Subject: Cableway trolley with turning boom and two-line hoist, 4 a year

Hello,

We integrate cableways for training yards where crews work on dead overhead lines. Our next customer wants a camera and sensor package carried over the yard and lowered beside the line hardware. We need the towed trolley: it runs on two track ropes, turns a boom and lifts the package on two lines. We need four a year.

The site is fixed. The track ropes are 6 mm steel, 1,350 mm apart, over a 170 m span. A ground winch tows from both ends with a 4 mm haul rope, up to 1 kN and 9 m/s. The rope's return strand comes back just inside the right-hand track rope, and the trolley must guide it past.

The package weighs 30 kg and hangs from two eyes 1,260 mm apart. It needs 8 m of lift at 0.9 m/s and must stay level. The boom turns 300° either way, at 40°/s loaded and 180°/s with the lines empty and fully raised.

Our chargers are 48 V. One charge should last four hours at 20 full lifts an hour. The trolley stays out in the rain. Emergency stop is by radio, to PL d, and the load must hold if power fails. Nobody stands below.

Four fitters lift it onto the ropes, so 100 kg at most without the package. With the tow ropes off, it must lie in a trailer bed 1.6 m square and be lashed there.

We aim to pay about €30,000 each. You would build it in your own rigging and machine shop. We can't fund dies or moulds beyond a few hundred euros a piece, and your one welder has about two days for each trolley.

Regards,
Project office

## Design

## What the yard asks of the trolley

- **Lift:** 30 kg and about 3.5 kg of line weights, on two lines that must pay out equally.
- **Snag:** one line catches and takes the hoist's whole peak torque. This sizes the boom and the pan joint.
- **Tow:** 1 kN on a bridle. Its legs meet the frame 400 mm apart, so each lug takes 500 N / cos 15.5° = 520 N.
- **Return strand:** it passes at twice the trolley's speed, 18 m/s.

## Choosing the layout

| Choice | Taken | Alternative | Why the alternative loses |
|---|---|---|---|
| Frame | bolted slotted profile, 10.2 m at 456 mm² and 2.1 m of centre rail at twice that = 18 kg | welded 25 x 50 x 2.5 tube, 350 mm² = 12 kg | saves 6 kg, but adds 20 crossings to the welder's two days and fixes the sheaves' alignment |
| Drum shaft | turned 28° from square to the spine | square to the spine | drums 290 mm off centre would feed tips 612 mm away at 25°, so each line needs another pulley |
| Winding | one grooved layer | several layers | a 2.5 mm step on a 66.5 mm radius changes speed by 4%; if the lines step at different moments, the load tilts |
| Pan drive | small motor with 50:1 reducer | direct drive | 21 N m needs about nine times the 2.4 N m motor, a stack near 130 mm long |

The price and the tooling limit favour stock profile, plate and bar, with standard drives bought in.

## Riding two ropes, towed at 9 m/s

The frame has three layers of 35 mm profile. Each corner has a sheave with a 120 mm tread, twenty rope diameters. Nylon swells outdoors, so its rim is screwed to an aluminium hub that holds the bearings. A keeper sleeve 2 mm from the rim traps the 6 mm rope.

The return strand runs past two guide sheaves, each with three 16 mm stud rollers. These turn at 18 / (π x 0.016) x 60 = 21,500 rpm, so they are a type rated for 25,000.

The strand also crosses above the boom's tips. The pan hub therefore drops the boom until its highest tip screws are 13.6 mm below the strand.

## Two lines that stay in step

One 600 W motor drives both drums through a 20:1 worm gearbox with a double shaft. One line leaves the top of its drum and the other the bottom, so both pay out together.

- **Torque:** 33.5 kg x 9.81 x 0.0665 m = 22 N m. Available: 1.9 x 20 x 0.79 = 30 N m, with a 57 N m peak. The gearbox is rated at 72 N m.
- **Speed:** 3,000 / 20 = 150 rpm, or 1.04 m/s of line.
- **Holding:** the gearbox is not self-locking. The motor's 3.2 N m brake gives 64 N m at the drums.
- **Winding:** 9.5 m takes 23 turns, and about 7 stay on. The working turns lie evenly about the tip's plane, within 4.1° of fleet.
- **Line:** 57 / 0.0665 = 857 N at peak, against 9 kN.

A roller 0.5 mm off the wound line keeps slack turns in their grooves. At the tips, rounded lips on the cheeks shroud the sheave and accept up to 45° of side lead.

## Turning the boom without twisting a cable

Counted at the lines, load and weights have 33.5 x 0.631² = 13 kg m². Allowing 40 kg of boom at 0.4 m adds 6. Reaching 45°/s in 0.75 s then takes about 21 N m, against 76 rated. The motor's 1,500 rpm gives 180°/s. Its 2.5 N m brake holds 125 N m at the boom.

A snag tilts the joint with 857 x 0.631 = 541 N m. The size 32 reducer's own bearing should allow about 580; its maker must confirm that before a separate slewing ring is ruled out. Its hollow centre takes the cable tube, and a slip ring on top removes any wind-up.

## Where a snag stresses the structure

- **Spine**, at its inner plate bolts, with no help from the thin plate further out: 1.14 kN x 0.497 m + 0.71 kN x 0.065 m = 613 N m, and 613 N m / 3,210 mm³ = 191 MPa, in 6061-T6 of about 240 MPa yield. Beside the winch beams' welds about 550 N m / 4,340 mm³ = 127 MPa remains, past the 115 MPa or so at which welded 6061-T6 yields.
- **Cross member**, at a centre rail: 0.69 kN at the rope x 0.54 m / 3,130 mm³ = about 120 MPa, in 6063-T6 of 170 MPa.
- **Centre rail**, with the boom across it: 2.9 kN at mid-span gives about 110 MPa in 35 x 70 profile laid flat. With the package hanging normally it sees 17 MPa.

A 35 x 35 centre rail would see about 215 MPa, which is past yield and about where 6063-T6 breaks. I can't accept a bent rail here, as it carries the boom. The wider pair has twice the section for 3 kg more, and the mount plate, bolted along its inner slots, keeps it from twisting.

## Making four a year

| Pieces | Material | Process and what it asks |
|---|---|---|
| Frame and cage rails | 6063-T6 | sawn; joints use the slots, few drilled holes |
| Cheeks, cage, mount and boom plates | 6061-T6 | laser-cut flat outlines, then drilled or tapped |
| Pan housing, hubs, drums, flanges | 6061-T6 | turned; seats that face the same way in one chucking |
| Spine, beams, braces, ties, drive plate | 6061-T6 | sawn or laser-cut, TIG welded; the only weldment |
| Axles, drum shafts, rods, line weights | stainless 304 | turned, ground or sawn from bar |
| Track sheave rims | PA6 | turned, not moulded |
| Small sheaves, guard rollers | acetal | turned from rod |
| Control box and lid | 5052-H32 | laser-cut and folded |
| Rain and motor covers | ASA | vacuum formed over a dome; printed |

Motors, reducers, bearings, couplings, brackets, battery, drives, slip ring and safety receiver are bought.

## Power, wiring and stopping

A 48 V, 10 Ah pack holds 480 Wh. Eighty 8 m lifts use about 95 Wh. Brakes, receiver, contactor, lamp and radio draw 26 W; with 20 W allowed for idle drives, four hours take about 185 Wh.

One 11 mm cable leads to the slip ring, and another from there down the tube to a socket in the hub. A third reaches the hoist drive under the rain cover. No plug fits another circuit's socket within its reach.

A stop first ramps the drives down. After 0.5 s it removes the feed of the hoist's brake and torque-off input, and after 3.5 s that of the pan's and of the contactor, all without the controller. At half of gravity, 1.04 m/s stops in 0.11 m. The pan slows by 60°/s²: from 180°/s it takes 3 s and 270°, from 45°/s 0.75 s and 17°. To stop from 180°/s within the hoist's 0.5 s would take six times that, and could swing the lines past the 45° that the tips accept. Limit cams slow the hoist 250 mm before each end.

## Assembly and service

1. Bolt the frame; add side rails with their sheaves, then lugs and guides.
2. Build the pan joint on the bench and lower it through the mount plate. Its 130 mm hub flange passes the 150 mm bore.
3. Fit the boom plate, control box and stop parts.
4. Weld, drill and coat the boom; add gearbox, wound drums, tip pulleys, hoist drive and rain cover.
5. Lift the boom to its plate, connect the hub plug and fit the motor cover.
6. Lift it to the ropes with the track sheaves and upper keepers out, and refit them; thread the return strand, hang the weights and set the cams.

For service, one plug and the spine's four bolts part the boom from the trolley.

## Check against the brief

| Target | Verdict |
|---|---|
| 6 mm ropes at 1,350 mm | met: sheaves at 2 x 675 mm; rope tension and sag over 170 m to be worked out |
| 1 kN tow | to be tested; 520 N at each lug |
| 9 m/s | to be tested; guide rollers at 86% of rated speed |
| Return strand guided | to be tested at speed; a sheave inboard of it, rollers on the other three sides |
| 30 kg, 8 m, 0.9 m/s | met: 30 N m against 22, 9.5 m, 1.04 m/s |
| Load level | to be tested; both drums share one drive |
| Lowering beside line hardware | missed: a package that settles on it can slacken the lines and then drop |
| Eyes at 1,260 mm | met: lines hang 1,262 mm apart |
| 300° each way; 40 and 180°/s | met: 355° and 45°/s; 180°/s takes the motor's full 1,500 rpm, so it is to be tested on a low battery, with the line swing |
| 48 V | met by the pack; the buyer has to confirm that the chargers suit lithium cells and 4 A |
| Four hours | to be tested; about 280 of 480 Wh, before pan moves and the current that holds the load |
| Rain | to be tested |
| PL d stop | receiver is PL d; whole chain to be worked out and tested, with a stop for the ground winch to be agreed with the buyer |
| Hold without power | met: 64 N m against 22 |
| 100 kg | to be weighed; sum of pieces about 86 kg |
| 1.6 m square, lashed | size met: 1,418 x 1,416 mm, with four lashing eyes; the trailer needs bearers under the frame, not yet modelled, as the hoist hangs 361 mm below it |
| €30,000 | not costed; stock profile, one weldment and bought drives serve it |
| Tooling and welding limits | not costed; no dies, one simple forming dome, eight welded pieces |

Weak spots:

- A snag leaves the reducer's bearing little margin. It also takes the spine to 80% of yield, and past it beside the welds to the winch beams: the spine needs a heavier tube, and the welds must be tested. The spinning rotor's shock comes on top and must be worked out; it may call for a torque limiter.
- At full lift the incoming line clears the last turn by an estimated 0.2 mm. If it rubs in a trial winding, the groove needs a longer lead.
- There is no slack-line switch. The weights keep the lines taut only while the lower cams keep them off the ground. A package that settles on line hardware could slacken them and then drop, so each line needs a switch that stops the lowering when the package's pull is gone, even with the line weight still hanging; bare lines bypass it. From full speed the stop still pays out 0.11 m, and a drop of that height must be tested. Still to be worked out is a sensor at each tip that tells the 17 N of a line weight from the 164 N of a loaded line and stays clear of the line's side lead, with its wires to the hoist drive's two spare inputs.
- Line swing is limited by the controller's pan ramps, and in an emergency stop by the pan drive's own, which lets the boom turn up to 270° further before it stands. Both cases must be tested, as must a power failure, which closes the pan brake at once: from 180°/s the weights, at 2.7 m/s and centred 0.34 m down the lines from the tips, can then swing to about 80°, past the 45° that the tips accept. The pan needs a reserve supply that ramps it down first. Even at a steady 180°/s the lines lean out about 41°.

The model that follows does not yet have the slack-line switches, the heavier spine or the pan's reserve supply, and they hold up its release.

design.py (build123d, millimetres) builds the pieces and their assembly, and ends with product, the parts list, where each made piece names the folder of its shop programs. Its other words: bodies: what moves as one, the first standing still; joins: how the copies of a body hold; joints: a tree, each at 0 in the pose drawn; holds_by: the pair that keeps a setting, or hand, or load; stops: copies that meet at the end of a range; couples: gears, screws, belts and cables; cables: drawn only; order: each copy with the way it comes from, and how far; show: about six seconds of the product at work; stands: false if it is held, hung or bolted down; mounted: what a wall, door or bench holds; part_of: the larger machine; carries: the load of its use; yearly: how many are made in a year; spec: the ratings, loads, sizes and flows of such a product; drives: what moves each axis; tools: tool points with their payload; unit: two parts of one bought reducer or screw. Part 1 of 4:

FILE: design.py
"""Two-rope flying trolley: towed along a cableway, it slews a boom whose twin-drum hoist lifts a load on two lines."""
import math
from contextlib import contextmanager

from build123d import *


# ---------------------------------------------------------------- sizes
# Heights are measured from the underside of the main cross members.
HEIGHT = 3085  # of that face above the lowest point of the line weights
SHEET, BRACKET_SHEET, THIN, MEDIUM, THICK, HEAVY = 1.52, 2.28, 4.76, 6.35, 9.53, 12.7  # stock gauges
PITCH = {3: 0.5, 4: 0.7, 5: 0.8, 6: 1, 8: 1.25, 10: 1.5, 12: 1.75, 16: 1.5, 20: 1.5}
CLEAR = {3: 3.4, 4: 4.5, 5: 5.5, 6: 6.6, 8: 8.5}
WASHER = {4: (4.3, 9, 0.8), 6: (6.4, 12, 1.6), 10: (10.5, 20, 2)}  # ISO 7089
BEARING = {"6201": (12, 18.4, 32, 10), "608": (8, 12.5, 22, 7), "6805": (25, 28.8, 37, 7)}  # sealed: bore, inner ring, outside, width
CIRCLIP = {"6201": (33.7, 1.3, 1.2), "608": (23, 1.1, 1)}  # DIN 472, behind the sheaves' bearings: groove, its width, the ring's thickness

# Frame, of 35 x 35 profile with slot 8; the two centre rails are 35 x 70, laid flat
PROFILE, SLOT, LIP, SLOT_WIDE, SLOT_SIDE, SLOT_DEEP, CORE_BORE, CORNER_VOID = 35, 8.2, 2.1, 18, 7, 11, 6.8, 4.6
HALF = PROFILE / 2
ROPE_X, INNER_X, CENTRE_X = 675, 570, 122.5  # the last is the centre rails' inner slot
CROSS_Y, UPPER_Y, TIE_Y = 507.5, 450, 455
OUTER_LENGTH, CROSS_LENGTH, UPPER_LENGTH, INNER_LENGTH = 1410, 1410, 1245, 1050
BRACKET_WIDE, BRACKET_WALL, BRACKET_RIB, BRACKET_CORNER = 28, 4.5, 3, 5
CORNER_PLATE, TIE_WIDE, TIE_TAB, CAP_THICK = (34, 56), 18, (-63, 22, 14), 2  # the tie bar's pointed tab: place, width, height
SLEEVE_D, SHORT_SLEEVE = 16, 18
LASH_Y, LASH_LONG, LASH_BOLT, LASH_REACH, LASH_EYE = 448, 60, 18, 38, (30, 14)

# Track sheaves
ROPE_D, ROPE_LENGTH, TRAVEL = 6, 3600, 1000  # a short stretch of the site's span
AXLE_Y, AXLE_Z, AXLE_D, AXLE_HEAD, AXLE_FLATS, AXLE_THREAD = 600, 160, 11.98, (22, 4), 19, 17
SHEAVE_D, SHEAVE_TREAD, SHEAVE_WIDE = 134, 120, 28  # tread of twenty rope diameters
GROOVE, FLANK = 0.54, 25  # a rope groove's radius in rope diameters, and how far its flanks open
SHEAVE_HUB, SHEAVE_FLANGE, SHEAVE_PCD, SHEAVE_RECESS = 44, (68, 5), 56, 3  # the nylon swells in sun and rain, so it is screwed to a metal hub that holds the bearings
PRESS = {"6201": 0.015, "608": 0.15, "rim": 0.08}  # interference of a bearing in the hub or in an acetal sheave, and of the hub in its nylon rim
KEEPER_R, KEEPER_ANGLES = 77, (43, 137, 270)
CHEEK_BASE, CHEEK_TOP, CHEEK_RISE, CHEEK_BOLTS = 216, 150, 66, (-75, -25, 25, 75)
CHEEK_KNEE = 140  # up to here the cheeks' edges are upright and proud of the end cap, and meet the buffer squarely
ROPE_Z = AXLE_Z - (SHEAVE_TREAD + ROPE_D) / 2
BUFFER_D, BUFFER_LENGTH, BUFFER_PLATE = 80, 60, 5

# Bridles and the guides of the haul rope's return strand
LUG_X, LUG_BASE, LUG_TONGUE, LUG_EYE, LUG_BOLT = 200, (52, 12, 30), (18, 10), 26, 16
SHACKLE_WIRE, SHACKLE_JAW, SHACKLE_SHANK = 6, 11, 18
APEX_Y, APEX_Z = 1270, 100
GUIDE_X, GUIDE_BOLTS, GUIDE_R = 540, (34.5, 70), 28
GUIDE_BLOCK, GUIDE_STEM, GUIDE_HEAD, GUIDE_PIN = 15.88, 19, (16, 35), 13  # the block's face is the keeper, 1.5 off the sheave's rim
STUD_ROLLER, STUD_AT, STUD_LONG = (16, 11), (34, 10.5), 12  # level rollers over and under the strand take its weight and its lift
UPRIGHT_AT, UPRIGHT_GAP, UPRIGHT_LUG, STUD_COLLAR = 51, 0.5, 14, 0.6  # an upright roller at the mouth takes the outboard pull, and holds the strand 2 off the block
SMALL_D, SMALL_TREAD, SMALL_WIDE, SMALL_AXLE_HOLE = 50, 40, 17, 8.4  # 0.5 off the plate on each side
HAUL_D, LINE_D = 4, 2.5  # the haul rope; the lift lines

# Mount plate and pan joint; the joint's heights count from the plate's underside
MOUNT, MOUNT_Z, MOUNT_BORE = (2 * CENTRE_X + PROFILE, 596), 2 * PROFILE, 150
MOUNT_BOLT_Y, SIGHT_HOLE, ARC_SLOT_R, ARC_SLOT_WIDE, ARC_SLOTS = (-275, -150, 40), (69, -200), 114, 14, (208, 316)
REDUCER_OD, REDUCER_FLANGE, REDUCER_PCD, REDUCER_BODY, REDUCER_DEPTH = 147, 11, 132, 115, 32.5  # hollow strain wave unit, size 32: it bears the tilt of a snagged line at peak torque
OUTPUT_D, OUTPUT_DROP, OUTPUT_PCD, OUTPUT_PILOT, OUTPUT_THREAD, HOLLOW_D, HOLLOW_BORE = 97, 25, 72, 49, 7.5, 44, 36
INPUT_D, INPUT_Z, INPUT_PCD, PAN_RATIO = 54, 39.5, 45, 50
STATOR_OD, STATOR_BORE, STACK, STATOR_RIM, WINDING, ROTOR_BORE, AIR_GAP = 100, 75, 15, 2.5, 6, 62, 0.6  # frameless motor 100 x 15
STATOR_Z, DECK_Z, STEADY_Z, DECK_TOP, HOUSING_D, HOUSING_FLANGE, HOUSING_PCD = 43, 104, 108, 116, 136, (184, 8), 167
ROTOR_TOP, ROTOR_FLOOR, PAN_GLAND_Z, PAN_TURN = STATOR_Z + STACK + 2, 4, 71, -60
BRAKE_D, BRAKE_HIGH, BRAKE_PCD, BRAKE_DISC = 96, 22, 80, (74, 4, 4)  # spring brake under the deck; its disc: diameter, thickness, height in the brake
BRAKE_HUB, BRAKE_FLATS, BRAKE_HUB_TOP, ROTOR_HOLLOW = 60, (57, 10), 92, 53
CAP_Z, CAP_ROOF, CAP_TOP, CAP_D, CAP_SCREW_Z, CAP_BORE = 106, 137, 146, 142, 111, 28
O_RING, O_RING_ROOM, SPOT_FACE = (32, 2), 1.55, (30, 2.5)  # seals under the slip ring, the motor's gland and the hub's socket
ENCODER_D, ENCODER_WIDE, ENCODER_HUB, READER, READER_SCREWS = 63.7, 10, (39, 18), (25, 35), (49, 14)
SLIP_BODY, SLIP_FLANGE, SLIP_PCD, SLIP_STUB, SLIP_SHAFT = (45, 70), (66, 4), 56, 18, 15
SLIP_STACK, SLIP_STACK_Z = (24, 45), 10  # the stack of rings on the slip ring's shaft, between its own two bearings
TUBE_BORE, TUBE_D, TUBE_TOP, TUBE_LEAD_IN = 19, 30, 143, 0.8  # the tube ends in sight, within the cap's bore
DRIVE_PIN, DRIVE_PIN_Z, FORK, FORK_MOUTH = (3, 12), 139, (3.2, 5), 1.2  # the slip ring's pin: diameter, reach; its slot in the tube: width, depth to the round end's centre
HUB_D, HUB_BORE, HUB_FLOOR, HUB_FLANGE, HUB_PCD, HUB_PILOT, HUB_SOCKET_Z = 98, 82, 13, (130, 12), 114, 88, -78

# Boom: a weldment of 25 x 50 tube. The winch has a frame of its own: u along the drum shaft, v across it.
SKEW, BRACE_ANGLE = 28, 30
TUBE_W, TUBE_H, TUBE_WALL, CRUSH_D, CRUSH_BORE = 25, 50, 2.5, 11, 7
SPINE_TOP, SPINE_LENGTH, SPINE_BOLTS = -55, 1280, (-335, -115, 115, 335)
BEAM_TOP, BEAM_BOTTOM = SPINE_TOP - TUBE_H, SPINE_TOP - 2 * TUBE_H
BEAM_V, BEAM_LENGTH, BRACE_ROOT, BRACE_LENGTH = 52.5, 910, 455, 356
DRAIN_D, DRAIN_U = 5, 425  # the end ties close the beams: a hole under each end vents the weld and lets rain out
BOOM_PLATE = ((TUBE_W / 2, 350), (TUBE_W / 2, 320), (105, 115), (70, 45))  # a quarter of its outline
BOOM_WINDOW = ((TUBE_W / 2, 288), (82, 134), (TUBE_W / 2, 134))
HORN_RISE, HORN_SPREAD, HORN_FOOT = 117, 36, 10
TIP_Y, TIP_DROP, TIP_BLOCK, TIP_BOLT, TIP_CROSS = 612, 40, (SHORT_SLEEVE, 56, 14), 10, 21
FAIRLEAD_GAP, FAIRLEAD_SLOT, FAIRLEAD_R, FAIRLEAD_LAND, FAIRLEAD_END = 0.6, 5.5, 6, 0.9, 16  # rounded lips on the tip cheeks shroud the sheave's rim and take a side lead of up to 45 degrees
TIP_AXLE_HOLE = 8.1  # close on its M8, so that the sheave stays in the middle of its shroud
HUB_BOTTOM = SPINE_TOP + THICK - MOUNT_Z
CABLE_Z = BEAM_TOP - TUBE_H / 2  # the cables lie along the beams' inner faces
MOTOR_TIE, SPARE_TIES = -158, (-170, 110, 370)  # where they are tied

# Winch
GEAR_CASE, GEAR_FOOT, GEAR_TOP, GEAR_CENTRES, GEAR_BOSS, WORM_RATIO = (85, 120), 60, 84, 50, (90, 46), 20  # worm gearbox NMRV 050
GEAR_FEET, GEAR_LUG, GEAR_PAD, GEAR_RECESS, GEAR_POCKET = (35, 40), 7, (15, 34), (9, 7, 3), (21, 36, 20)  # its through holes on 70 x 80, and the room for nuts behind them
GEAR_SHAFT_D, GEAR_KEY = 25, (8, 7, 4, 3.3)  # its output, with DIN 6885 keys: width, height, depth in the shaft and in the hub
GEAR_PLATE, GEAR_BOLT_U, GEAR_SHAFT_END = (140, 2 * BEAM_V + TUBE_W), 60, 83
SHAFT_Z = BEAM_BOTTOM - THICK - GEAR_TOP
MOTOR_V, MOTOR_SQUARE, MOTOR_LENGTH, MOTOR_PILOT, MOTOR_PCD, MOTOR_SHAFT, MOTOR_REAR = -80, 80, 125, 70, 90, 19, 20  # 80 servo flange
SHAFT_D, SHAFT_FROM, SHAFT_TO, SHAFT_PLAY, SHAFT_FLAT = 20, 87, 446, 0.03, (8, 10)  # the flat turns the limit switch
KEY, KEY_LENGTH, KEY_SEAT, KEY_WAY, KEY_PLAY = 6, 20, 3.5, 2.8, 0.05  # DIN 6885, sliding in the hub
COUPLING_U, COUPLING_D, COUPLING_LENGTH, COUPLING_KEY, COUPLING_HUB = 85, 72, 54, 14, 42
DRUM_U, DRUM_D, DRUM_BORE, DRUM_LENGTH, DRUM_PCD, DOWEL = 290, 133, 114, 136, 122, (4, 12)
DRUM_ROOT, LEAD, LAY_R, LAY_START = 130.5, 3.4, 0.6 * LINE_D, 1.5  # one layer in a helical groove half a line deep, right-handed on the right drum and left-handed on the left
WOUND = 24  # turns; 23 work and 7 stay on. At full lift, with 4 degrees of fleet, the line passes 0.2 clear of the last turn. It leaves at the band's edge
FLANGE_D, FLANGE_THICK, FLANGE_SPIGOT, FLANGE_HUB, FLANGE_KEY, FLANGE_GRUB = 152, 5, 4, (45, 27), 15, 135  # a second set screw stands this far round from the key
CAGE_GAP, CAGE_HOLE, CAGE_RAIL, CAGE_RAIL_Z = 288, 36, 20, -95
RAIL_SLOT = ((3, 10), (3, 8.2), (5.5, 8.2), (5.5, 7), (2.8, 4.3))  # half a slot of the cage rail, a 20 x 20 profile
CAGE_TOP = BEAM_BOTTOM - SHAFT_Z
CAGE_OUTLINE = ((-80, CAGE_TOP), (-80, 40), (-60, -45), (-18, -112), (18, -112), (55, -62), (108, -52), (108, -14), (80, 25), (80, CAGE_TOP))
CAGE_U = (DRUM_U - (CAGE_GAP + HEAVY) / 2, DRUM_U + (CAGE_GAP + HEAVY) / 2)
UNIT_LONG, UNIT_WIDE, UNIT_BOLTS, UNIT_FLANGE, UNIT_HUB, UNIT_RING = 113, 60, 90, 12, 25.5, (28.2, 2.3, 31)  # flange unit of size 204
ROLLER_D, ROLLER_LENGTH, ROLLER_BORE, ROLLER_AT, ROD_D, ROD_SPACER_D = 46, 134, 8.4, (86.5, -29), 8, 12  # 0.5 off the line and 1 off each flange, it keeps slack turns in their groove
ROLLER_PLAY = 1  # along its rod, between the spacers
ROD_SPACER = (CAGE_GAP - ROLLER_LENGTH - ROLLER_PLAY) / 2 - SHORT_SLEEVE - THICK
KEYSEATS = (COUPLING_U + COUPLING_KEY, DRUM_U - DRUM_LENGTH / 2 - FLANGE_KEY, DRUM_U + DRUM_LENGTH / 2 + FLANGE_KEY)
LIMIT_SWITCH, LIMIT_HUB = (62, 56, 40), (30, 10)  # geared cam switch on the left drum's shaft, under the rain cover

HOOD_AT, HOOD_TURN, HOOD_RIM_Z, HOOD_WALL, POST = (-330, 20), 15, -200, 1.7, 55
HOOD_RIM = ((235, -70), (170, -155), (85, -186), (-20, -178), (-110, -128), (-165, -50), (-180, 38), (-151, 113), (-95, 186), (-33, 226), (27, 217), (80, 170), (170, 90), (235, 15))
HOOD_TOP = BEAM_TOP + THICK + POST - HOOD_RIM_Z
HOOD_ROWS = ((0, 1), (0.25, 0.97), (0.48, 0.935), (0.7, 0.88), (0.88, 0.78), (1, 0.6))  # share of the height, share of the rim
HOOD_MOUTH, HOOD_BAND = 92, (18, 2.5)  # the hem round its rim: height, how far it stands out
POSTS = ((-322, -77), (-400, 76), (-305, 100))
DRIVE_PLATE, DRIVE_AT = ((-428, -65), (-400, -88), (-300, -88), (-272, -65), (-272, 65), (-292, 112), (-410, 88), (-428, 65)), (-353, -11)
BAG_ROWS = ((0, -50, 54, -48, 48, 14), (25, -76, 70, -56, 50, 26), (65, -118, 82, -66, 50, 34), (100, -118, 88, -70, 50, 36), (138, -110, 88, -68, 48, 34))  # from the closed end: left, right, low, high, corner
BAG_WALL, BAG_END, BAG_SEAM = 2.4, 4, 2.5  # a seam stands out round its end panel
BAG_FOLDS, BAG_FOLD_R, BAG_FOLD_Y = (((28, 34), (20, 112)), ((38, 48), (44, 116)), ((16, 34), (-66, 92))), 4.5, 48.5  # folds fan out from it along the underside

# Control box on top of the mount plate
BOX, BOX_Y, BOX_BEND, BEAD = (270, 196, 98.2), 196, 2, 9
LID_SKIRT, LID_PLAY, LID_POST, LID_POST_AT, GASKET, GASKET_WIDE = 16, 0.5, 100, (124.5, 66), 5, 6.5  # the lid seats on its posts with the foam squeezed by a third
BATTERY, BATTERY_AT, BATTERY_PLUG, BATTERY_PLUG_AT = (210, 80, 72), (0, 54), (28, 14, 24), (26, 60)
PAN_DRIVE, PAN_DRIVE_AT, DRIVE_PLUG, DRIVE_PLUG_X, PLUG_NOSE = (56, 76, 26), (28, -39), (14, 44, 14), 18, 6
CONTACTOR, CONTACTOR_AT, FUSE_BLOCK, FUSE_BLOCK_AT = (34, 40, 46), (80, -30), (20, 50, 30), (112, -24)
HOIST_DRIVE, EAR = (86, 108, 36), 7
BOARD, BOARD_AT, BOARD_HOLES, BOARD_POST = (104, 76, 1.6), (-68, -32), (47, 33), 8
RADIO_AT, VENT_AT, GLAND_D, POWER_GLAND_D = (-76, 40), (72, 40), 16, 20  # in the front wall, as are the sockets
BOX_SOCKETS = {"pan motor": ("Motor", 108, 26), "boom": ("Power", 108, 62), "receiver": ("Stop", -112, 22), "lamp": ("Auxiliary", -112, 47), "encoder": ("Signal", -112, 72)}
HOIST_SOCKETS = {"encoder": ("Signal", 1, -43), "motor": ("Motor", 1, -16), "supply": ("Inlet", 1, 16), "spare": ("Auxiliary", 1, 41), "limits": ("Stop", -1, 11)}  # which end, where across
# No plug fits another circuit's socket within its reach: they differ in thread, or in the angle from the first coding key to the second. Whatever gives 48 V has female contacts.
CODING = {"Power": (23, 120), "Inlet": (23, 120), "Motor": (23, 200), "Stop": (16, 120), "Receiver": (16, 120), "Signal": (12, 120), "Button": (12, 200), "Auxiliary": (8, 120)}
SOCKET_SIZES = {23: (POWER_GLAND_D, 27, 16, 1), 16: (GLAND_D, 20, 10, 0.75), 12: (GLAND_D, 20, 10, 1), 8: (GLAND_D, 20, 9, 1)}  # mounting thread, flange, the coupling thread's length and pitch
PLUG_SIZES = {23: (27, 66, 10), 16: (20, 48, 8), 12: (15, 45, 8), 8: (11, 36, 7)}  # diameter, length, how far it screws on
SOCKET = {kind: (*SOCKET_SIZES[m][:2], m, SOCKET_SIZES[m][2]) for kind, (m, _) in CODING.items()}
PLUG = {kind: PLUG_SIZES[m] for kind, (m, _) in CODING.items()}
SOCKET_FLANGE, SOCKET_WALL, CODING_KEY, CODING_PLAY = 4, 1.5, 0.1, 0.15  # a key's height and width, as a share of the thread
POWER_CABLE, SIGNAL_CABLE = 11, 5
SWITCH_AT, SOCKET_AT, BUTTON_DEPTH, SOCKET_DEPTH = (0, 72), (-30, 72), 30, 15  # in the right wall

STOP_Y, STOP_LONG, STOP_REACH, STOP_RISE, STOP_LAMP, STOP_BOLT, STOP_BEND, BUTTON_D = -78, 44, 38, 33, 24, 13, 2.5, 19
STATION, STATION_Y, MUSHROOM = (35, 72, 44), -360, (40, 32)  # on top of the left inner rail, outside the boom's sweep
RECEIVER, RECEIVER_AT = (76, 100, 40), (0, -212)  # on top of the mount plate

# The weights that keep the lift lines taut and take the load
WEIGHT_D, WEIGHT_LONG, WEIGHT_EDGE, EYE_HEIGHT, EYE_D, EYE_WIRE, EYE_THREAD = 48, 110, 8, 45, 45, 10, 17
LIFT_UP, LIFT_DOWN = 2500, 7000
LINE_R = (DRUM_ROOT + LINE_D) / 2
TIP_Z, TIP_R = BEAM_TOP - TIP_DROP, (SMALL_TREAD + LINE_D) / 2
DROP = (TIP_R * math.sin(math.radians(SKEW)), TIP_Y + TIP_R * math.cos(math.radians(SKEW)))  # where a line leaves its tip sheave

X, Y, Z = Vector(1, 0, 0), Vector(0, 1, 0), Vector(0, 0, 1)
UP, DOWN = (Align.CENTER, Align.CENTER, Align.MIN), (Align.CENTER, Align.CENTER, Align.MAX)
SIDES = (-1, 1)


# ---------------------------------------------------------------- features
def facing(at, z, x=None):
    """A place whose z axis points that way."""
    return Plane(origin=at, z_dir=z, x_dir=x).location


def ring(pcd, count, start=0):
    """The points of a bolt circle."""
    return [(pcd / 2 * math.cos(a), pcd / 2 * math.sin(a)) for a in (math.radians(start + 360 * k / count) for k in range(count))]


def corners(a, b):
    return [(i * a, j * b) for i in SIDES for j in SIDES]


def hole(at, along, d, depth, **more):
    """A drilled through hole."""
    return dict(at=tuple(at), along=tuple(along), d=d, depth=depth, **more)


def tapped(at, along, m, depth, blind=False):
    """A metric thread; a blind one is drilled three pitches deeper."""
    return hole(at, along, round(m - PITCH[m] + 0.01, 1), depth, tap=m, blind=blind)


def reamed(at, along, d, depth, blind=False):
    return hole(at, along, round(d - 0.2, 1), depth, ream=d, blind=blind)


def drill(holes):
    """Takes these holes out of the piece in hand."""
    for h in holes:
        with Locations(facing(h["at"], -Vector(h["along"]))):
            Cylinder(h.get("tap", h.get("ream", h["d"])) / 2, h["depth"], align=DOWN, mode=Mode.SUBTRACT)
            if h.get("blind"):
                full = h["depth"] + (3 * PITCH[h["tap"]] if "tap" in h else 0.5)
                Cylinder(h["d"] / 2, full, align=DOWN, mode=Mode.SUBTRACT)
                with Locations((0, 0, -full)):
                    Cone(0, h["d"] / 2, 0.3 * h["d"], align=DOWN, mode=Mode.SUBTRACT)
            if "countersink" in h:
                Cone(h["d"] / 2, h["countersink"] / 2, (h["countersink"] - h["d"]) / 2, align=DOWN, mode=Mode.SUBTRACT)


def half_section(points):
    """The sketch of a turned piece, from (radius, height) corners."""
    with BuildSketch(Plane.XZ) as sketch:
        with BuildLine():
            Polyline(*points, close=True)
        make_face()
    return sketch.sketch


def outline(points, plane=Plane.XY):
    with BuildSketch(plane) as sketch:
        with BuildLine():
            Polyline(*points, close=True)
        make_face()
    return sketch.sketch


def bush(bore, d, length, edge=0.3):
    """The corners of a plain bush with broken outer edges."""
    return [(bore / 2, 0), (d / 2 - edge, 0), (d / 2, edge), (d / 2, length - edge), (d / 2 - edge, length), (bore / 2, length)]


def rope_groove(tread, d, rope):
    """The section of a round-bottomed groove."""
    r, flank = GROOVE * rope, math.radians(FLANK)
    low, wide = tread / 2 + r - r * math.sin(flank), r * math.cos(flank)
    top = wide + (d / 2 + 1 - low) * math.tan(flank)
    with BuildSketch(Plane.XZ) as sketch:
        with BuildLine():
            ThreePointArc((low, -wide), (tread / 2, 0), (low, wide))
            Polyline((low, wide), (d / 2 + 1, top), (d / 2 + 1, -top), (low, -wide))
        make_face()
    return sketch.sketch


def channel(plane, wide, high, thick, bend):
    """The section of a folded U, its underside on the origin."""
    with BuildSketch(plane) as sketch:
        with Locations((0, high)):
            RectangleRounded(wide, 2 * high, bend + thick)
            RectangleRounded(wide - 2 * thick, 2 * (high - thick), bend, mode=Mode.SUBTRACT)
        Rectangle(wide, 2 * high, mode=Mode.INTERSECT)
    return sketch.sketch


# ---------------------------------------------------------------- frame
def profile_section():
    slot = [(SLOT / 2, HALF), (SLOT / 2, HALF - LIP), (SLOT_WIDE / 2, HALF - LIP), (SLOT_WIDE / 2, HALF - SLOT_SIDE), (SLOT_WIDE / 2 - SLOT_DEEP + SLOT_SIDE, HALF - SLOT_DEEP)]
    with BuildSketch() as section:
        Rectangle(PROFILE, PROFILE)
        chamfer(section.vertices(), 1)
        with PolarLocations(0, 4):
            Polygon(*slot[::-1], *[(-x, y) for x, y in slot], align=None, mode=Mode.SUBTRACT)
        with Locations(*corners(*[HALF - 2 - CORNER_VOID / 2] * 2)):
            Rectangle(CORNER_VOID, CORNER_VOID, mode=Mode.SUBTRACT)
        Circle(CORE_BORE / 2, mode=Mode.SUBTRACT)
    return section.sketch


def profile(length, holes=()):
    """A length of profile along z; y is up in the frame."""
    with BuildPart() as part:
        extrude(profile_section(), amount=length / 2, both=True)
        drill(holes)
    return part.part


OUTER_RAIL_HOLES = [hole((0, HALF, s * CROSS_Y), -Y, 8.2, PROFILE) for s in SIDES] + [hole((HALF, 0, s * (AXLE_Y + y)), -X, CLEAR[6], PROFILE) for s in SIDES for y in CHEEK_BOLTS]
CROSS_HOLES = [hole((0, HALF, s * ROPE_X), -Y, 8.2, PROFILE) for s in SIDES] + [hole((HALF, 0, x + b), -X, CLEAR[8], PROFILE) for x, b in corners(LUG_X, LUG_BOLT)]


def make_outer_rail():
    return profile(OUTER_LENGTH, OUTER_RAIL_HOLES)


def make_cross_member():
    return profile(CROSS_LENGTH, CROSS_HOLES)


def make_upper_member():
    return profile(UPPER_LENGTH)


def make_inner_rail():
    return profile(INNER_LENGTH)


def make_centre_rail():
    """Two cells of the profile side by side, since a snag would bend a single one."""
    cell = profile_section()
    with BuildSketch() as section:
        for s in SIDES:
            add(Pos(s * HALF, 0) * cell)
        with Locations((0, HALF - 1), (0, 1 - HALF)):  # no groove between the cells
            Rectangle(3, 2)
    with BuildPart() as part:
        extrude(section.sketch, amount=INNER_LENGTH / 2, both=True)
    return part.part


BRACKET_SIDE = [(0, 0), (PROFILE, 0), (PROFILE, BRACKET_WALL), (BRACKET_WALL, PROFILE), (0, PROFILE)]
BRACKET_HOLES = [hole((HALF, 0, 0), Z, CLEAR[6], BRACKET_WALL), hole((0, 0, HALF), X, CLEAR[6], BRACKET_WALL)]


def make_corner_bracket():
    with BuildPart() as part:
        extrude(outline(BRACKET_SIDE, Plane.XZ), amount=BRACKET_WIDE / 2, both=True)
        with BuildSketch(Plane.XY.offset(BRACKET_WALL)):  # the pocket between the ribs
            with Locations((BRACKET_WALL + PROFILE, 0)):
                RectangleRounded(2 * PROFILE, BRACKET_WIDE - 2 * BRACKET_RIB, BRACKET_CORNER)
        extrude(amount=PROFILE, mode=Mode.SUBTRACT)
        drill(BRACKET_HOLES)
    return part.part


def make_corner_plate():
    with BuildPart() as part:
        with BuildSketch():
            RectangleRounded(*CORNER_PLATE, 3)
            Circle(CLEAR[8] / 2, mode=Mode.SUBTRACT)
        extrude(amount=THIN)
    return part.part


def make_tie_bar():
    with BuildPart() as part:
        with BuildSketch() as sketch:
            SlotCenterToCenter(2 * CENTRE_X, TIE_WIDE)
            at, wide, high = TIE_TAB
            Polygon((at - wide / 2, -TIE_WIDE / 2), (at, -TIE_WIDE / 2 - high), (at + wide / 2, -TIE_WIDE / 2), align=None)
            fillet(sketch.vertices().sort_by(Axis.Y)[0], 2)
            with GridLocations(2 * CENTRE_X, 0, 2, 1):
                Circle(CLEAR[6] / 2, mode=Mode.SUBTRACT)
        extrude(amount=THIN)
    return part.part


def make_lashing_plate():
    with BuildPart() as part:
        with BuildSketch() as sketch:
            Rectangle(PROFILE, LASH_LONG)
            Rectangle(LASH_REACH, LASH_EYE[0], align=(Align.MIN, Align.CENTER))
            fillet(sketch.vertices().filter_by(lambda v: v.X < LASH_REACH), 5)
            with Locations((LASH_REACH, 0)):
                Circle(LASH_EYE[0] / 2)
                Circle(LASH_EYE[1] / 2, mode=Mode.SUBTRACT)
            with GridLocations(0, 2 * LASH_BOLT, 1, 2):
                Circle(CLEAR[6] / 2, mode=Mode.SUBTRACT)
        extrude(amount=THIN)
    return part.part


LONG_SLEEVE_SECTION, SHORT_SLEEVE_SECTION = bush(CLEAR[8], SLEEVE_D, PROFILE), bush(CLEAR[8], SLEEVE_D, SHORT_SLEEVE)


def make_long_sleeve():
    with BuildPart() as part:
        revolve(half_section(LONG_SLEEVE_SECTION), Axis.Z)
    return part.part


def make_short_sleeve():
    with BuildPart() as part:
        revolve(half_section(SHORT_SLEEVE_SECTION), Axis.Z)
    return part.part


# ---------------------------------------------------------------- sheave housings, bridle lugs, guides
KEEPERS = [(KEEPER_R * math.cos(math.radians(a)), KEEPER_R * math.sin(math.radians(a))) for a in KEEPER_ANGLES]
RAIL_BOLTS = [(y, PROFILE + HALF - AXLE_Z) for y in CHEEK_BOLTS]
CHEEK_HOLES = [hole((0, 0, THIN), -Z, 12.1, THIN)]


def make_cheek():
    foot, knee = PROFILE + 1 - AXLE_Z, CHEEK_KNEE - AXLE_Z
    side = [(CHEEK_BASE / 2, foot), (CHEEK_BASE / 2, knee), (CHEEK_TOP / 2, CHEEK_RISE - 30), (CHEEK_TOP / 2 - 8, CHEEK_RISE)]
    with BuildPart() as part:
        with BuildSketch() as sketch:
            Polygon(*side, *[(-x, y) for x, y in side[::-1]], align=None)
            fillet(sketch.vertices(), 8)
            with Locations(*KEEPERS):
                Circle(CLEAR[8] / 2, mode=Mode.SUBTRACT)
            with Locations(*RAIL_BOLTS):
                Circle(CLEAR[6] / 2, mode=Mode.SUBTRACT)
        extrude(amount=THIN)
        drill(CHEEK_HOLES)
    return part.part


def bearing_seat(wide, bearing, seat, relief):
    """The bore of a sheave: a seat that is open toward +z and ends on a shoulder."""
    r = (BEARING[bearing][2] - PRESS[bearing]) / 2
    return [(r + 0.5, wide / 2), (r, wide / 2 - 0.5), (r, -seat), (relief / 2, -seat), (relief / 2, -wide / 2)]


def sheave_rim(d, wide):
    return [(d / 2 - 1, -wide / 2), (d / 2, 1 - wide / 2), (d / 2, wide / 2 - 1), (d / 2 - 1, wide / 2)]


SHEAVE_SEAT, SMALL_SEAT = BEARING["6201"][3], BEARING["608"][3] / 2
RIM_BACK, RIM_FACE, RIM_BORE, RIM_RECESS = SHEAVE_FLANGE[1] - SHEAVE_WIDE / 2, SHEAVE_WIDE / 2 - SHEAVE_RECESS, (SHEAVE_HUB - PRESS["rim"]) / 2, SHEAVE_FLANGE[0] / 2 + 0.5
TRACK_SHEAVE_SECTION = [*sheave_rim(SHEAVE_D, SHEAVE_WIDE), (RIM_RECESS, SHEAVE_WIDE / 2), (RIM_RECESS, RIM_FACE), (RIM_BORE, RIM_FACE), (RIM_BORE, RIM_BACK + 1), (RIM_BORE + 1, RIM_BACK),
                        (RIM_RECESS, RIM_BACK), (RIM_RECESS, -SHEAVE_WIDE / 2)]
SHEAVE_HUB_SECTION = [(SHEAVE_FLANGE[0] / 2 - 0.5, -SHEAVE_WIDE / 2), (SHEAVE_FLANGE[0] / 2, 0.5 - SHEAVE_WIDE / 2), (SHEAVE_FLANGE[0] / 2, RIM_BACK), (SHEAVE_HUB / 2, RIM_BACK),
                      (SHEAVE_HUB / 2, SHEAVE_WIDE / 2 - 1), (SHEAVE_HUB / 2 - 1, SHEAVE_WIDE / 2), *bearing_seat(SHEAVE_WIDE, "6201", SHEAVE_SEAT, 27)]
SMALL_SHEAVE_SECTION = sheave_rim(SMALL_D, SMALL_WIDE) + bearing_seat(SMALL_WIDE, "608", SMALL_SEAT, 18)
RIM_SCREWS = ring(SHEAVE_PCD, 4)
TRACK_SHEAVE_HOLES = [hole((x, y, RIM_FACE), -Z, CLEAR[4], RIM_FACE - RIM_BACK) for x, y in RIM_SCREWS]
SHEAVE_HUB_HOLES = [tapped((x, y, -SHEAVE_WIDE / 2), Z, 4, SHEAVE_FLANGE[1]) for x, y in RIM_SCREWS]


def make_track_sheave():
    with BuildPart() as part:
        revolve(half_section(TRACK_SHEAVE_SECTION), Axis.Z)
        revolve(rope_groove(SHEAVE_TREAD, SHEAVE_D, ROPE_D), Axis.Z, mode=Mode.SUBTRACT)
        drill(TRACK_SHEAVE_HOLES)
    return part.part


def make_sheave_hub():
    with BuildPart() as part:
        revolve(half_section(SHEAVE_HUB_SECTION), Axis.Z)
        with Locations((0, 0, SHEAVE_SEAT)):
            Cylinder(CIRCLIP["6201"][0] / 2, CIRCLIP["6201"][1], align=UP, mode=Mode.SUBTRACT)
        drill(SHEAVE_HUB_HOLES)
    return part.part


def make_small_sheave():
    with BuildPart() as part:
        revolve(half_section(SMALL_SHEAVE_SECTION), Axis.Z)
        revolve(rope_groove(SMALL_TREAD, SMALL_D, HAUL_D), Axis.Z, mode=Mode.SUBTRACT)
        with Locations((0, 0, SMALL_SEAT)):
            Cylinder(CIRCLIP["608"][0] / 2, CIRCLIP["608"][1], align=UP, mode=Mode.SUBTRACT)
    return part.part


AXLE_GRIP = PROFILE + 2 * THIN
AXLE_LENGTH = round(AXLE_GRIP + AXLE_THREAD - 1.5)
AXLE_SECTION = [(0, -AXLE_HEAD[1]), (AXLE_HEAD[0] / 2 - 0.5, -AXLE_HEAD[1]), (AXLE_HEAD[0] / 2, 0.5 - AXLE_HEAD[1]), (AXLE_HEAD[0] / 2, 0), (AXLE_D / 2, 0), (AXLE_D / 2, AXLE_LENGTH - 1.2), (AXLE_D / 2 - 1.2, AXLE_LENGTH), (0, AXLE_LENGTH)]
AXLE_SPACER_SECTION, SMALL_SPACER_SECTION = bush(12.1, 17, HALF - SHEAVE_SEAT), bush(8.2, 12, SHORT_SLEEVE / 2 - SMALL_SEAT)


def make_axle():
    with BuildPart() as part:
        revolve(half_section(AXLE_SECTION), Axis.Z)
        Box(AXLE_HEAD[0] + 2, AXLE_FLATS, 3 * AXLE_LENGTH, mode=Mode.INTERSECT)  # spanner flats
    return part.part


def make_axle_spacer():
    with BuildPart() as part:
        revolve(half_section(AXLE_SPACER_SECTION), Axis.Z)
    return part.part


def make_small_spacer():
    with BuildPart() as part:
        revolve(half_section(SMALL_SPACER_SECTION), Axis.Z)
    return part.part


LUG_HOLES = [tapped((s * LUG_BOLT, 0, 0), Y, 8, LUG_BASE[1]) for s in SIDES] + [hole((0, LUG_EYE, LUG_TONGUE[1] / 2), -Z, 6.4, LUG_TONGUE[1])]


def make_bridle_lug():
    with BuildPart() as part:
        Box(*LUG_BASE, align=(Align.CENTER, Align.MIN, Align.CENTER))
        with BuildSketch():
            Rectangle(LUG_TONGUE[0], LUG_EYE, align=(Align.CENTER, Align.MIN))
            with Locations((0, LUG_EYE)):
                Circle(LUG_TONGUE[0] / 2)
        extrude(amount=LUG_TONGUE[1] / 2, both=True)
        drill(LUG_HOLES)
    return part.part


def make_backing_plate():
    with BuildPart() as part:
        with BuildSketch():
            RectangleRounded(LUG_BASE[0], LUG_BASE[2], 3)
            with GridLocations(2 * LUG_BOLT, 0, 2, 1):
                Circle(CLEAR[8] / 2, mode=Mode.SUBTRACT)
        extrude(amount=MEDIUM)
    return part.part


def make_guide_plate():
    tail, tip = GUIDE_BOLTS[1], 11
    lean = math.asin((GUIDE_R - tip) / tail)
    s, c = math.sin(lean), math.cos(lean)
    with BuildPart() as part:
        with BuildSketch():
            Circle(GUIDE_R)
            with Locations((tail, 0)):
                Circle(tip)
            Polygon((GUIDE_R * s, -GUIDE_R * c), (tail + tip * s, -tip * c), (tail + tip * s, tip * c), (GUIDE_R * s, GUIDE_R * c), align=None)
            Circle(SMALL_AXLE_HOLE / 2, mode=Mode.SUBTRACT)
            with Locations(*[(x, 0) for x in GUIDE_BOLTS]):
                Circle(CLEAR[6] / 2, mode=Mode.SUBTRACT)
            with Locations((GUIDE_BOLTS[0], -GUIDE_PIN)):
                Circle(CLEAR[4] / 2, mode=Mode.SUBTRACT)
        extrude(amount=THIN)
    return part.part


UPRIGHT_SEAT = STUD_ROLLER[1] / 2 + STUD_COLLAR
UPRIGHT_IN = SMALL_TREAD / 2 + HAUL_D + UPRIGHT_GAP + STUD_ROLLER[0] / 2 - (GUIDE_BOLTS[0] - GUIDE_BLOCK / 2)  # its axis, behind the block's face
GUIDE_BLOCK_HOLES = ([tapped((STUD_AT[0], s * STUD_AT[1], 0), Z, 6, GUIDE_BLOCK) for s in SIDES] + [tapped((UPRIGHT_AT, GUIDE_HEAD[1] / 2, UPRIGHT_IN), -Y, 6, GUIDE_HEAD[1] / 2 - UPRIGHT_SEAT)]
                     + [hole((x, SHORT_SLEEVE / 2, GUIDE_BLOCK / 2), -Y, CLEAR[m], SHORT_SLEEVE) for x, m in ((0, 6), (-GUIDE_PIN, 4))])


def make_guide_block():
    """Its stem lies between the guide plates, along the strand; its head carries the two level rollers, and a lug the upright one."""
    with BuildPart() as part:
        with BuildSketch():
            with Locations((-GUIDE_STEM, 0)):
                Rectangle(GUIDE_STEM + STUD_AT[0], SHORT_SLEEVE, align=(Align.MIN, Align.CENTER))
            with Locations((STUD_AT[0], 0)):
                RectangleRounded(*GUIDE_HEAD, 4)
            with Locations((STUD_AT[0] - 4, UPRIGHT_SEAT)):
                RectangleRounded(UPRIGHT_AT + UPRIGHT_LUG / 2 - STUD_AT[0] + 4, GUIDE_HEAD[1] / 2 - UPRIGHT_SEAT, 1.5, align=(Align.MIN, Align.MIN))
        extrude(amount=GUIDE_BLOCK)
        drill(GUIDE_BLOCK_HOLES)
    return part.part


# ---------------------------------------------------------------- mount plate and pan joint
def ears(size, at, along_x):
    """The two screws of a bought unit with a mounting ear at each end."""
    return [(at[0] + s * (size[0] / 2 + EAR) * along_x, at[1] + s * (size[1] / 2 + EAR) * (not along_x)) for s in SIDES]


UNIT_SCREWS = ears(BATTERY, BATTERY_AT, True) + ears(PAN_DRIVE, PAN_DRIVE_AT, False) + ears(CONTACTOR, CONTACTOR_AT, False) + ears(FUSE_BLOCK, FUSE_BLOCK_AT, False)
RECEIVER_SCREWS = ears(RECEIVER, RECEIVER_AT, True)
BOARD_SCREWS = [(BOARD_AT[0] + x, BOARD_AT[1] + y) for x, y in corners(*BOARD_HOLES)]
LID_POSTS = corners(*LID_POST_AT)
MOUNT_BOLTS = [(s * CENTRE_X, y) for s in SIDES for y in MOUNT_BOLT_Y]
BOX_BOLTS = [(s * CENTRE_X, 275 - BOX_Y) for s in SIDES]  # these pass through the box's floor too
MOUNT_HOLES = ([tapped((x, y, THICK), -Z, m, THICK) for m, points in ((6, ring(HOUSING_PCD, 6, 30)), (4, RECEIVER_SCREWS)) for x, y in points]
               + [tapped((x, y + BOX_Y, THICK), -Z, m, THICK) for m, points in ((4, UNIT_SCREWS + LID_POSTS), (3, BOARD_SCREWS)) for x, y in points])


def make_mount_plate():
    with BuildPart() as part:
        with BuildSketch():
            RectangleRounded(*MOUNT, 3)
            Circle(MOUNT_BORE / 2, mode=Mode.SUBTRACT)
            with Locations(*MOUNT_BOLTS, *[(x, y + BOX_Y) for x, y in BOX_BOLTS]):
                Circle(7 / 2, mode=Mode.SUBTRACT)
            with Locations(*[(s * SIGHT_HOLE[0], SIGHT_HOLE[1]) for s in SIDES]):
                Circle(6, mode=Mode.SUBTRACT)
            for start in ARC_SLOTS:  # lashing slots
                with BuildLine(mode=Mode.PRIVATE) as path:
                    CenterArc((0, 0), ARC_SLOT_R, start, 16)
                SlotArc(path.wire(), ARC_SLOT_WIDE, mode=Mode.SUBTRACT)
            with BuildSketch(mode=Mode.SUBTRACT) as window:
                with Locations(*[(s * 62, -128) for s in SIDES]):
                    RegularPolygon(24, 3, rotation=-90)
                fillet(window.vertices(), 5)
        extrude(amount=THICK)
        drill(MOUNT_HOLES)
    return part.part


STATOR_SEAT, BRAKE_SEAT, STEADY = STATOR_OD + 0.05, BRAKE_D + 0.06, BEARING["6805"]
STEADY_SEAT, STEADY_JOURNAL = STEADY[2] / 2 + 0.012, STEADY[0] / 2 + 0.006  # a seat with room for retaining compound; m5
DECK_BORE, MOTOR_ROOM, GLAND_SEAT = 34, STATOR_OD / 2 - STATOR_RIM + 1, HOUSING_D / 2 - SPOT_FACE[1]
PAN_HOUSING_SECTION = [
    (REDUCER_BODY / 2 + 0.51, 0), (MOUNT_BORE / 2 - 0.58, 0), (MOUNT_BORE / 2 - 0.08, 0.5), (MOUNT_BORE / 2 - 0.08, THICK),  # spigot
    (HOUSING_FLANGE[0] / 2, THICK), (HOUSING_FLANGE[0] / 2, THICK + HOUSING_FLANGE[1]), (HOUSING_D / 2, THICK + HOUSING_FLANGE[1]),
    (HOUSING_D / 2, DECK_TOP - 1), (HOUSING_D / 2 - 1, DECK_TOP),
    (STEADY_SEAT + 0.3, DECK_TOP), (STEADY_SEAT, DECK_TOP - 0.3), (STEADY_SEAT, STEADY_Z - 0.5), (DECK_BORE / 2, STEADY_Z - 0.5), (DECK_BORE / 2, DECK_Z),  # steady bearing
    (BRAKE_SEAT / 2, DECK_Z), (BRAKE_SEAT / 2, DECK_Z - 4), (MOTOR_ROOM, DECK_Z - 5),  # brake
    (MOTOR_ROOM, STATOR_Z + STACK), (STATOR_SEAT / 2, STATOR_Z + STACK),  # stator
    (STATOR_SEAT / 2, REDUCER_DEPTH + 2), (STATOR_SEAT / 2 + 1, REDUCER_DEPTH + 1), (REDUCER_BODY / 2 + 0.01, REDUCER_DEPTH + 1), (REDUCER_BODY / 2 + 0.01, 0.5)]  # reducer
CAP_SCREWS, BRAKE_SCREWS = [Vector(x, y, 0) for x, y in ring(2, 3, 90)], ring(BRAKE_PCD, 4, 45)
PAN_HOUSING_HOLES = ([tapped((x, y, 0), Z, 5, 11, True) for x, y in ring(REDUCER_PCD, 12)]
                     + [hole((x, y, THICK), Z, CLEAR[6], HOUSING_FLANGE[1]) for x, y in ring(HOUSING_PCD, 6, 30)]
                     + [hole((x, y, DECK_TOP), -Z, CLEAR[4], DECK_TOP - DECK_Z) for x, y in BRAKE_SCREWS]
                     + [tapped((s * READER_SCREWS[1], -READER_SCREWS[0], DECK_TOP), -Z, 3, 7, True) for s in SIDES]
                     + [tapped(way * HOUSING_D / 2 + Z * CAP_SCREW_Z, -way, 4, 8, True) for way in CAP_SCREWS]
                     + [dict(tapped((GLAND_SEAT, 0, PAN_GLAND_Z), -X, POWER_GLAND_D, 19), pitch=PITCH[POWER_GLAND_D])])


def make_pan_housing():
    with BuildPart() as part:
        revolve(half_section(PAN_HOUSING_SECTION), Axis.Z)
        with Locations(facing((GLAND_SEAT, 0, PAN_GLAND_Z), X)):
            Cylinder(SPOT_FACE[0] / 2, 2 * SPOT_FACE[1], align=UP, mode=Mode.SUBTRACT)
        drill(PAN_HOUSING_HOLES)
    return part.part


ROTOR_SEAT = ROTOR_BORE / 2 - 0.02
ROTOR_HUB_SECTION = [
    (INPUT_D / 2 + 0.31, INPUT_Z - 3), (ROTOR_SEAT - 0.5, INPUT_Z - 3), (ROTOR_SEAT, INPUT_Z - 2.5), (ROTOR_SEAT, ROTOR_TOP), (ROTOR_SEAT + 2, ROTOR_TOP), (ROTOR_SEAT + 2, ROTOR_TOP + 3),
    (BRAKE_HUB / 2, ROTOR_TOP + 3), (BRAKE_HUB / 2, BRAKE_HUB_TOP - 2), (BRAKE_HUB / 2 - 2, BRAKE_HUB_TOP), (ROTOR_HOLLOW / 2, BRAKE_HUB_TOP),  # it leads into the brake's disc
    (ROTOR_HOLLOW / 2, INPUT_Z + ROTOR_FLOOR), (HOLLOW_BORE / 2, INPUT_Z + ROTOR_FLOOR), (HOLLOW_BORE / 2, INPUT_Z), (INPUT_D / 2 + 0.01, INPUT_Z), (INPUT_D / 2 + 0.01, INPUT_Z - 2.7)]
ROTOR_HUB_HOLES = [hole((x, y, INPUT_Z), Z, CLEAR[4], ROTOR_FLOOR) for x, y in ring(INPUT_PCD, 6)]


def make_rotor_hub():
    with BuildPart() as part:
        revolve(half_section(ROTOR_HUB_SECTION), Axis.Z)
        with Locations(*[(0, s * (BRAKE_FLATS[0] + 10) / 2, BRAKE_HUB_TOP) for s in SIDES]):
            Box(BRAKE_HUB, 10, BRAKE_FLATS[1], align=DOWN, mode=Mode.SUBTRACT)
        drill(ROTOR_HUB_HOLES)
    return part.part


HUB_ROOF, HUB_SEAT = -OUTPUT_DROP - HUB_FLOOR, HUB_D / 2 - SPOT_FACE[1]
PAN_HUB_SECTION = [
    (HUB_BORE / 2, HUB_BOTTOM - 4), (HUB_PILOT / 2 - 0.53, HUB_BOTTOM - 4), (HUB_PILOT / 2 - 0.03, HUB_BOTTOM - 3.5), (HUB_PILOT / 2 - 0.03, HUB_BOTTOM),
    (HUB_FLANGE[0] / 2, HUB_BOTTOM), (HUB_FLANGE[0] / 2, HUB_BOTTOM + HUB_FLANGE[1]), (HUB_D / 2 + 2, HUB_BOTTOM + HUB_FLANGE[1]), (HUB_D / 2, HUB_BOTTOM + HUB_FLANGE[1] + 2),
    (HUB_D / 2, -OUTPUT_DROP), (OUTPUT_PILOT / 2 - 0.03, -OUTPUT_DROP), (OUTPUT_PILOT / 2 - 0.03, 0.8 - OUTPUT_DROP), (HOLLOW_D / 2 + 0.7, 0.8 - OUTPUT_DROP),
    (HOLLOW_D / 2 + 0.7, -2 - OUTPUT_DROP), (TUBE_D / 2, -2 - OUTPUT_DROP), (TUBE_D / 2, HUB_ROOF), (HUB_BORE / 2, HUB_ROOF)]
PAN_HUB_HOLES = ([hole((x, y, -OUTPUT_DROP), -Z, CLEAR[5], HUB_FLOOR) for x, y in ring(OUTPUT_PCD, 12)] + [tapped((x, y, HUB_BOTTOM), Z, 6, HUB_FLANGE[1]) for x, y in ring(HUB_PCD, 6, SKEW)]
                 + [dict(tapped((HUB_SEAT, 0, HUB_SOCKET_Z), -X, POWER_GLAND_D, 8), pitch=PITCH[POWER_GLAND_D])])


def make_pan_hub():
    with BuildPart() as part:
        revolve(half_section(PAN_HUB_SECTION), Axis.Z)
        with Locations(facing((HUB_SEAT, 0, HUB_SOCKET_Z), X)):
            Cylinder(SPOT_FACE[0] / 2, 2 * SPOT_FACE[1], align=UP, mode=Mode.SUBTRACT)
        drill(PAN_HUB_HOLES)
    return part.part


TUBE_SEAT, TUBE_NECK = TUBE_D / 2 - 0.02, STEADY[0] / 2 - 0.01
CABLE_TUBE_SECTION = [
    (TUBE_BORE / 2, HUB_ROOF - 3), (TUBE_D / 2 + 2, HUB_ROOF - 3), (TUBE_D / 2 + 2, HUB_ROOF), (TUBE_SEAT, HUB_ROOF), (TUBE_SEAT, -OUTPUT_DROP - 2), (STEADY[1] / 2 - 0.2, 2 - OUTPUT_DROP),
    (STEADY[1] / 2 - 0.2, STEADY_Z), (STEADY_JOURNAL, STEADY_Z), (STEADY_JOURNAL, STEADY_Z + STEADY[3]), (TUBE_NECK, STEADY_Z + STEADY[3] + 1), (TUBE_NECK, TUBE_TOP - 0.5), (TUBE_NECK - 0.5, TUBE_TOP),
    (TUBE_BORE / 2 + TUBE_LEAD_IN, TUBE_TOP), (TUBE_BORE / 2, TUBE_TOP - TUBE_LEAD_IN)]

def make_cable_tube():
    """The slot in its end turns the slip ring by its pin, and lets the two run out of line. A pin that misses it holds the slip ring 5.5 off its seat."""
    wide, deep = FORK
    with BuildPart() as part:
        revolve(half_section(CABLE_TUBE_SECTION), Axis.Z)
        with BuildSketch(Plane.YZ):
            with Locations((0, TUBE_TOP)):
                SlotCenterToCenter(2 * deep, wide, rotation=90)
                RegularPolygon(wide / 2 + FORK_MOUTH, 4)  # lead-in
        extrude(amount=TUBE_D, mode=Mode.SUBTRACT)
    return part.part


O_RING_R, O_RING_FLOOR = O_RING[0] / 2 + O_RING[1], CAP_TOP - O_RING_ROOM
PAN_CAP_SECTION = [(HOUSING_D / 2 + 0.55, CAP_Z), (CAP_D / 2, CAP_Z), (CAP_D / 2, CAP_TOP - 2), (CAP_D / 2 - 2, CAP_TOP), (O_RING_R, CAP_TOP), (O_RING_R, O_RING_FLOOR), (CAP_BORE / 2, O_RING_FLOOR),
                   (CAP_BORE / 2, CAP_ROOF), (HOUSING_D / 2 - 2, CAP_ROOF), (HOUSING_D / 2 - 2, DECK_TOP), (HOUSING_D / 2 + 0.05, DECK_TOP), (HOUSING_D / 2 + 0.05, CAP_Z + 0.5)]
READER_CABLE_Z, CAP_HOLE = DECK_TOP + ENCODER_WIDE / 2, 8
PAN_CAP_HOLES = ([hole(way * CAP_D / 2 + Z * CAP_SCREW_Z, -way, CLEAR[4], 4) for way in CAP_SCREWS] + [hole((0, -CAP_D / 2, READER_CABLE_Z), Y, CAP_HOLE, 6)]
                 + [tapped((x, y, CAP_TOP), -Z, 3, 5, True) for x, y in ring(SLIP_PCD, 3)])


def make_pan_cap():
    with BuildPart() as part:
        revolve(half_section(PAN_CAP_SECTION), Axis.Z)
        with Locations((0, -CAP_D / 2, CAP_Z)):  # the notch for the encoder's lead is open to the skirt's edge
            Box(CAP_HOLE, 2 * CAP_HOLE, READER_CABLE_Z - CAP_Z, align=UP, mode=Mode.SUBTRACT)
        drill(PAN_CAP_HOLES)
    return part.part


# ---------------------------------------------------------------- boom
BOOM_PLATE_HOLES = [tapped((0, y, THICK), -Z, 6, THICK) for y in SPINE_BOLTS] + [hole((x, y, THICK), -Z, CLEAR[6], THICK) for x, y in ring(HUB_PCD, 6)]


def make_boom_plate():
    right = [*[(x, -y) for x, y in BOOM_PLATE], *BOOM_PLATE[::-1]]
    with BuildPart() as part:
        with BuildSketch() as sketch:
            Polygon(*right, *[(-x, -y) for x, y in right], align=None)
            fillet(sketch.vertices(), 5)
            with BuildSketch(mode=Mode.SUBTRACT) as windows:
                for i, j in corners(1, 1):
                    Polygon(*[(i * x, j * y) for x, y in BOOM_WINDOW][::-i * j], align=None)
                fillet(windows.vertices(), 4)
            Circle(HUB_PILOT / 2, mode=Mode.SUBTRACT)
        extrude(amount=THICK)
        drill(BOOM_PLATE_HOLES)
    return part.part


def sleeved(y, head):
    """A bolt's way through a tube: the wall on the head's side lets the crush sleeve in."""
    return [hole((0, y, head * TUBE_H / 2), -head * Z, CRUSH_D + 0.2, TUBE_WALL), hole((0, y, -head * TUBE_H / 2), head * Z, CLEAR[6], TUBE_WALL)]


def tube_section():
    with BuildSketch(Plane.XZ) as section:
        Rectangle(TUBE_W, TUBE_H)
        Rectangle(TUBE_W - 2 * TUBE_WALL, TUBE_H - 2 * TUBE_WALL, mode=Mode.SUBTRACT)
    return section.sketch


TIP_BOLTS = [y + b for y, b in corners(TIP_Y, TIP_BOLT)]
BEAM_BOLTS = [s * u for s in SIDES for u in (GEAR_BOLT_U, *CAGE_U)]
SPINE_HOLES = [h for y in SPINE_BOLTS for h in sleeved(y, -1)] + [h for y in TIP_BOLTS for h in sleeved(y, 1)]
BEAM_HOLES = [h for u in BEAM_BOLTS for h in sleeved(u, 1)]
BEAM_DRAINS = [hole((0, s * DRAIN_U, -TUBE_H / 2), Z, DRAIN_D, TUBE_WALL) for s in SIDES]


def make_spine():
    with BuildPart() as part:
        extrude(tube_section(), amount=SPINE_LENGTH / 2, both=True)
        drill(SPINE_HOLES)
    return part.part


def make_winch_beam():
    with BuildPart() as part:
        extrude(tube_section(), amount=BEAM_LENGTH / 2, both=True)
        drill(BEAM_DRAINS + BEAM_HOLES)
    return part.part


def make_brace():
    with BuildPart() as part:
        extrude(tube_section(), amount=BRACE_LENGTH, both=True)
        mitre = math.radians(BRACE_ANGLE)
        split(bisect_by=Plane(origin=(0, 0, 0), z_dir=(math.cos(mitre), math.sin(mitre), 0)))
    return part.part


END_TIE = (2 * BEAM_V + TUBE_W, TUBE_H)


def make_end_tie():
    with BuildPart() as part:
        with BuildSketch():
            RectangleRounded(*END_TIE, 2)
        extrude(amount=THIN)
    return part.part


DRIVE_SCREWS = ears(HOIST_DRIVE, DRIVE_AT, False)
DRIVE_PLATE_HOLES = [tapped((u, v, THICK), -Z, m, THICK) for m, points in ((4, DRIVE_SCREWS), (6, POSTS)) for u, v in points]


def make_drive_plate():
    with BuildPart() as part:
        with BuildSketch() as sketch:
            Polygon(*DRIVE_PLATE, align=None)
            fillet(sketch.vertices(), 5)
        extrude(amount=THICK)
        drill(DRIVE_PLATE_HOLES)
    return part.part


def make_crush_sleeve():
    with BuildPart() as part:
        Cylinder(CRUSH_D / 2, TUBE_H - TUBE_WALL, align=UP)
        Hole(CRUSH_BORE / 2)
    return part.part


HORN_HOLES = [hole((0, -HORN_FOOT, HEAVY / 2), Y, CLEAR[6], HORN_FOOT)]


def make_lashing_horn():
    seat = TUBE_W / 2 + 0.5
    side = [(seat + 7, -HORN_FOOT), (HORN_SPREAD + 8, HORN_RISE), (HORN_SPREAD - 8, HORN_RISE), (seat, TUBE_H + THICK), (seat, 0)]
    with BuildPart() as part:
        with BuildSketch():
            Polygon(*side, *[(-x, y) for x, y in side[::-1]], align=None)
        extrude(amount=HEAVY)
        drill(HORN_HOLES)
    return part.part


TIP_BLOCK_HOLES = ([tapped((-s * TIP_BOLT * math.sin(math.radians(SKEW)), s * TIP_BOLT * math.cos(math.radians(SKEW)), 0), -Z, 6, TIP_BLOCK[2]) for s in SIDES]
                   + [hole((TIP_BLOCK[0] / 2, s * TIP_CROSS, -TIP_BLOCK[2] / 2), -X, CLEAR[4], TIP_BLOCK[0]) for s in SIDES])
TIP_CHEEK_HOLES = [hole((s * TIP_CROSS, TIP_DROP - TIP_BLOCK[2] / 2, THIN), -Z, CLEAR[4], THIN) for s in SIDES]
TIP_CHEEK_AXLE = hole((0, 0, THIN), -Z, TIP_AXLE_HOLE, THIN)
TIP_POCKET, TIP_CHEEK_THICK = SMALL_D / 2 + FAIRLEAD_GAP, THIN + (SHORT_SLEEVE - FAIRLEAD_SLOT) / 2
TIP_CHEEK_R = TIP_POCKET + FAIRLEAD_LAND + FAIRLEAD_R


def make_tip_block():
    with BuildPart() as part:
        Box(*TIP_BLOCK, align=DOWN)
        drill(TIP_BLOCK_HOLES)
    return part.part


def make_tip_cheek():
    """A plate with a lip round the sheave; the lips of a pair make a fairlead that opens all round the line's drop."""
    with BuildPart() as part:
        Cylinder(TIP_CHEEK_R, TIP_CHEEK_THICK, align=UP)
        fillet(part.edges().group_by(Axis.Z)[-1], FAIRLEAD_R)
        with Locations((0, 0, THIN)):
            Cylinder(TIP_POCKET, TIP_CHEEK_THICK, align=UP, mode=Mode.SUBTRACT)
        with Locations((0, FAIRLEAD_END, THIN)):
            Box(3 * TIP_CHEEK_R, TIP_CHEEK_R, TIP_CHEEK_THICK, align=(Align.CENTER, Align.MIN, Align.MIN), mode=Mode.SUBTRACT)
        with BuildSketch() as sketch:
            Rectangle(TIP_BLOCK[1], TIP_DROP - 0.5, align=(Align.CENTER, Align.MIN))
            fillet(sketch.vertices().group_by(Axis.Y)[-1], 3)
        extrude(amount=THIN)
        drill([*TIP_CHEEK_HOLES, TIP_CHEEK_AXLE])
    return part.part


# ---------------------------------------------------------------- winch
GEAR_PLATE_HOLES = [hole((u, v, THICK), -Z, CLEAR[8], THICK, countersink=18) for u, v in corners(*GEAR_FEET)] + [tapped((u, v, THICK), -Z, 6, THICK) for u, v in corners(GEAR_BOLT_U, BEAM_V)]


def make_gearbox_plate():
    with BuildPart() as part:
        with BuildSketch():
            RectangleRounded(*GEAR_PLATE, 5)
        extrude(amount=THICK)
        drill(GEAR_PLATE_HOLES)
    return part.part
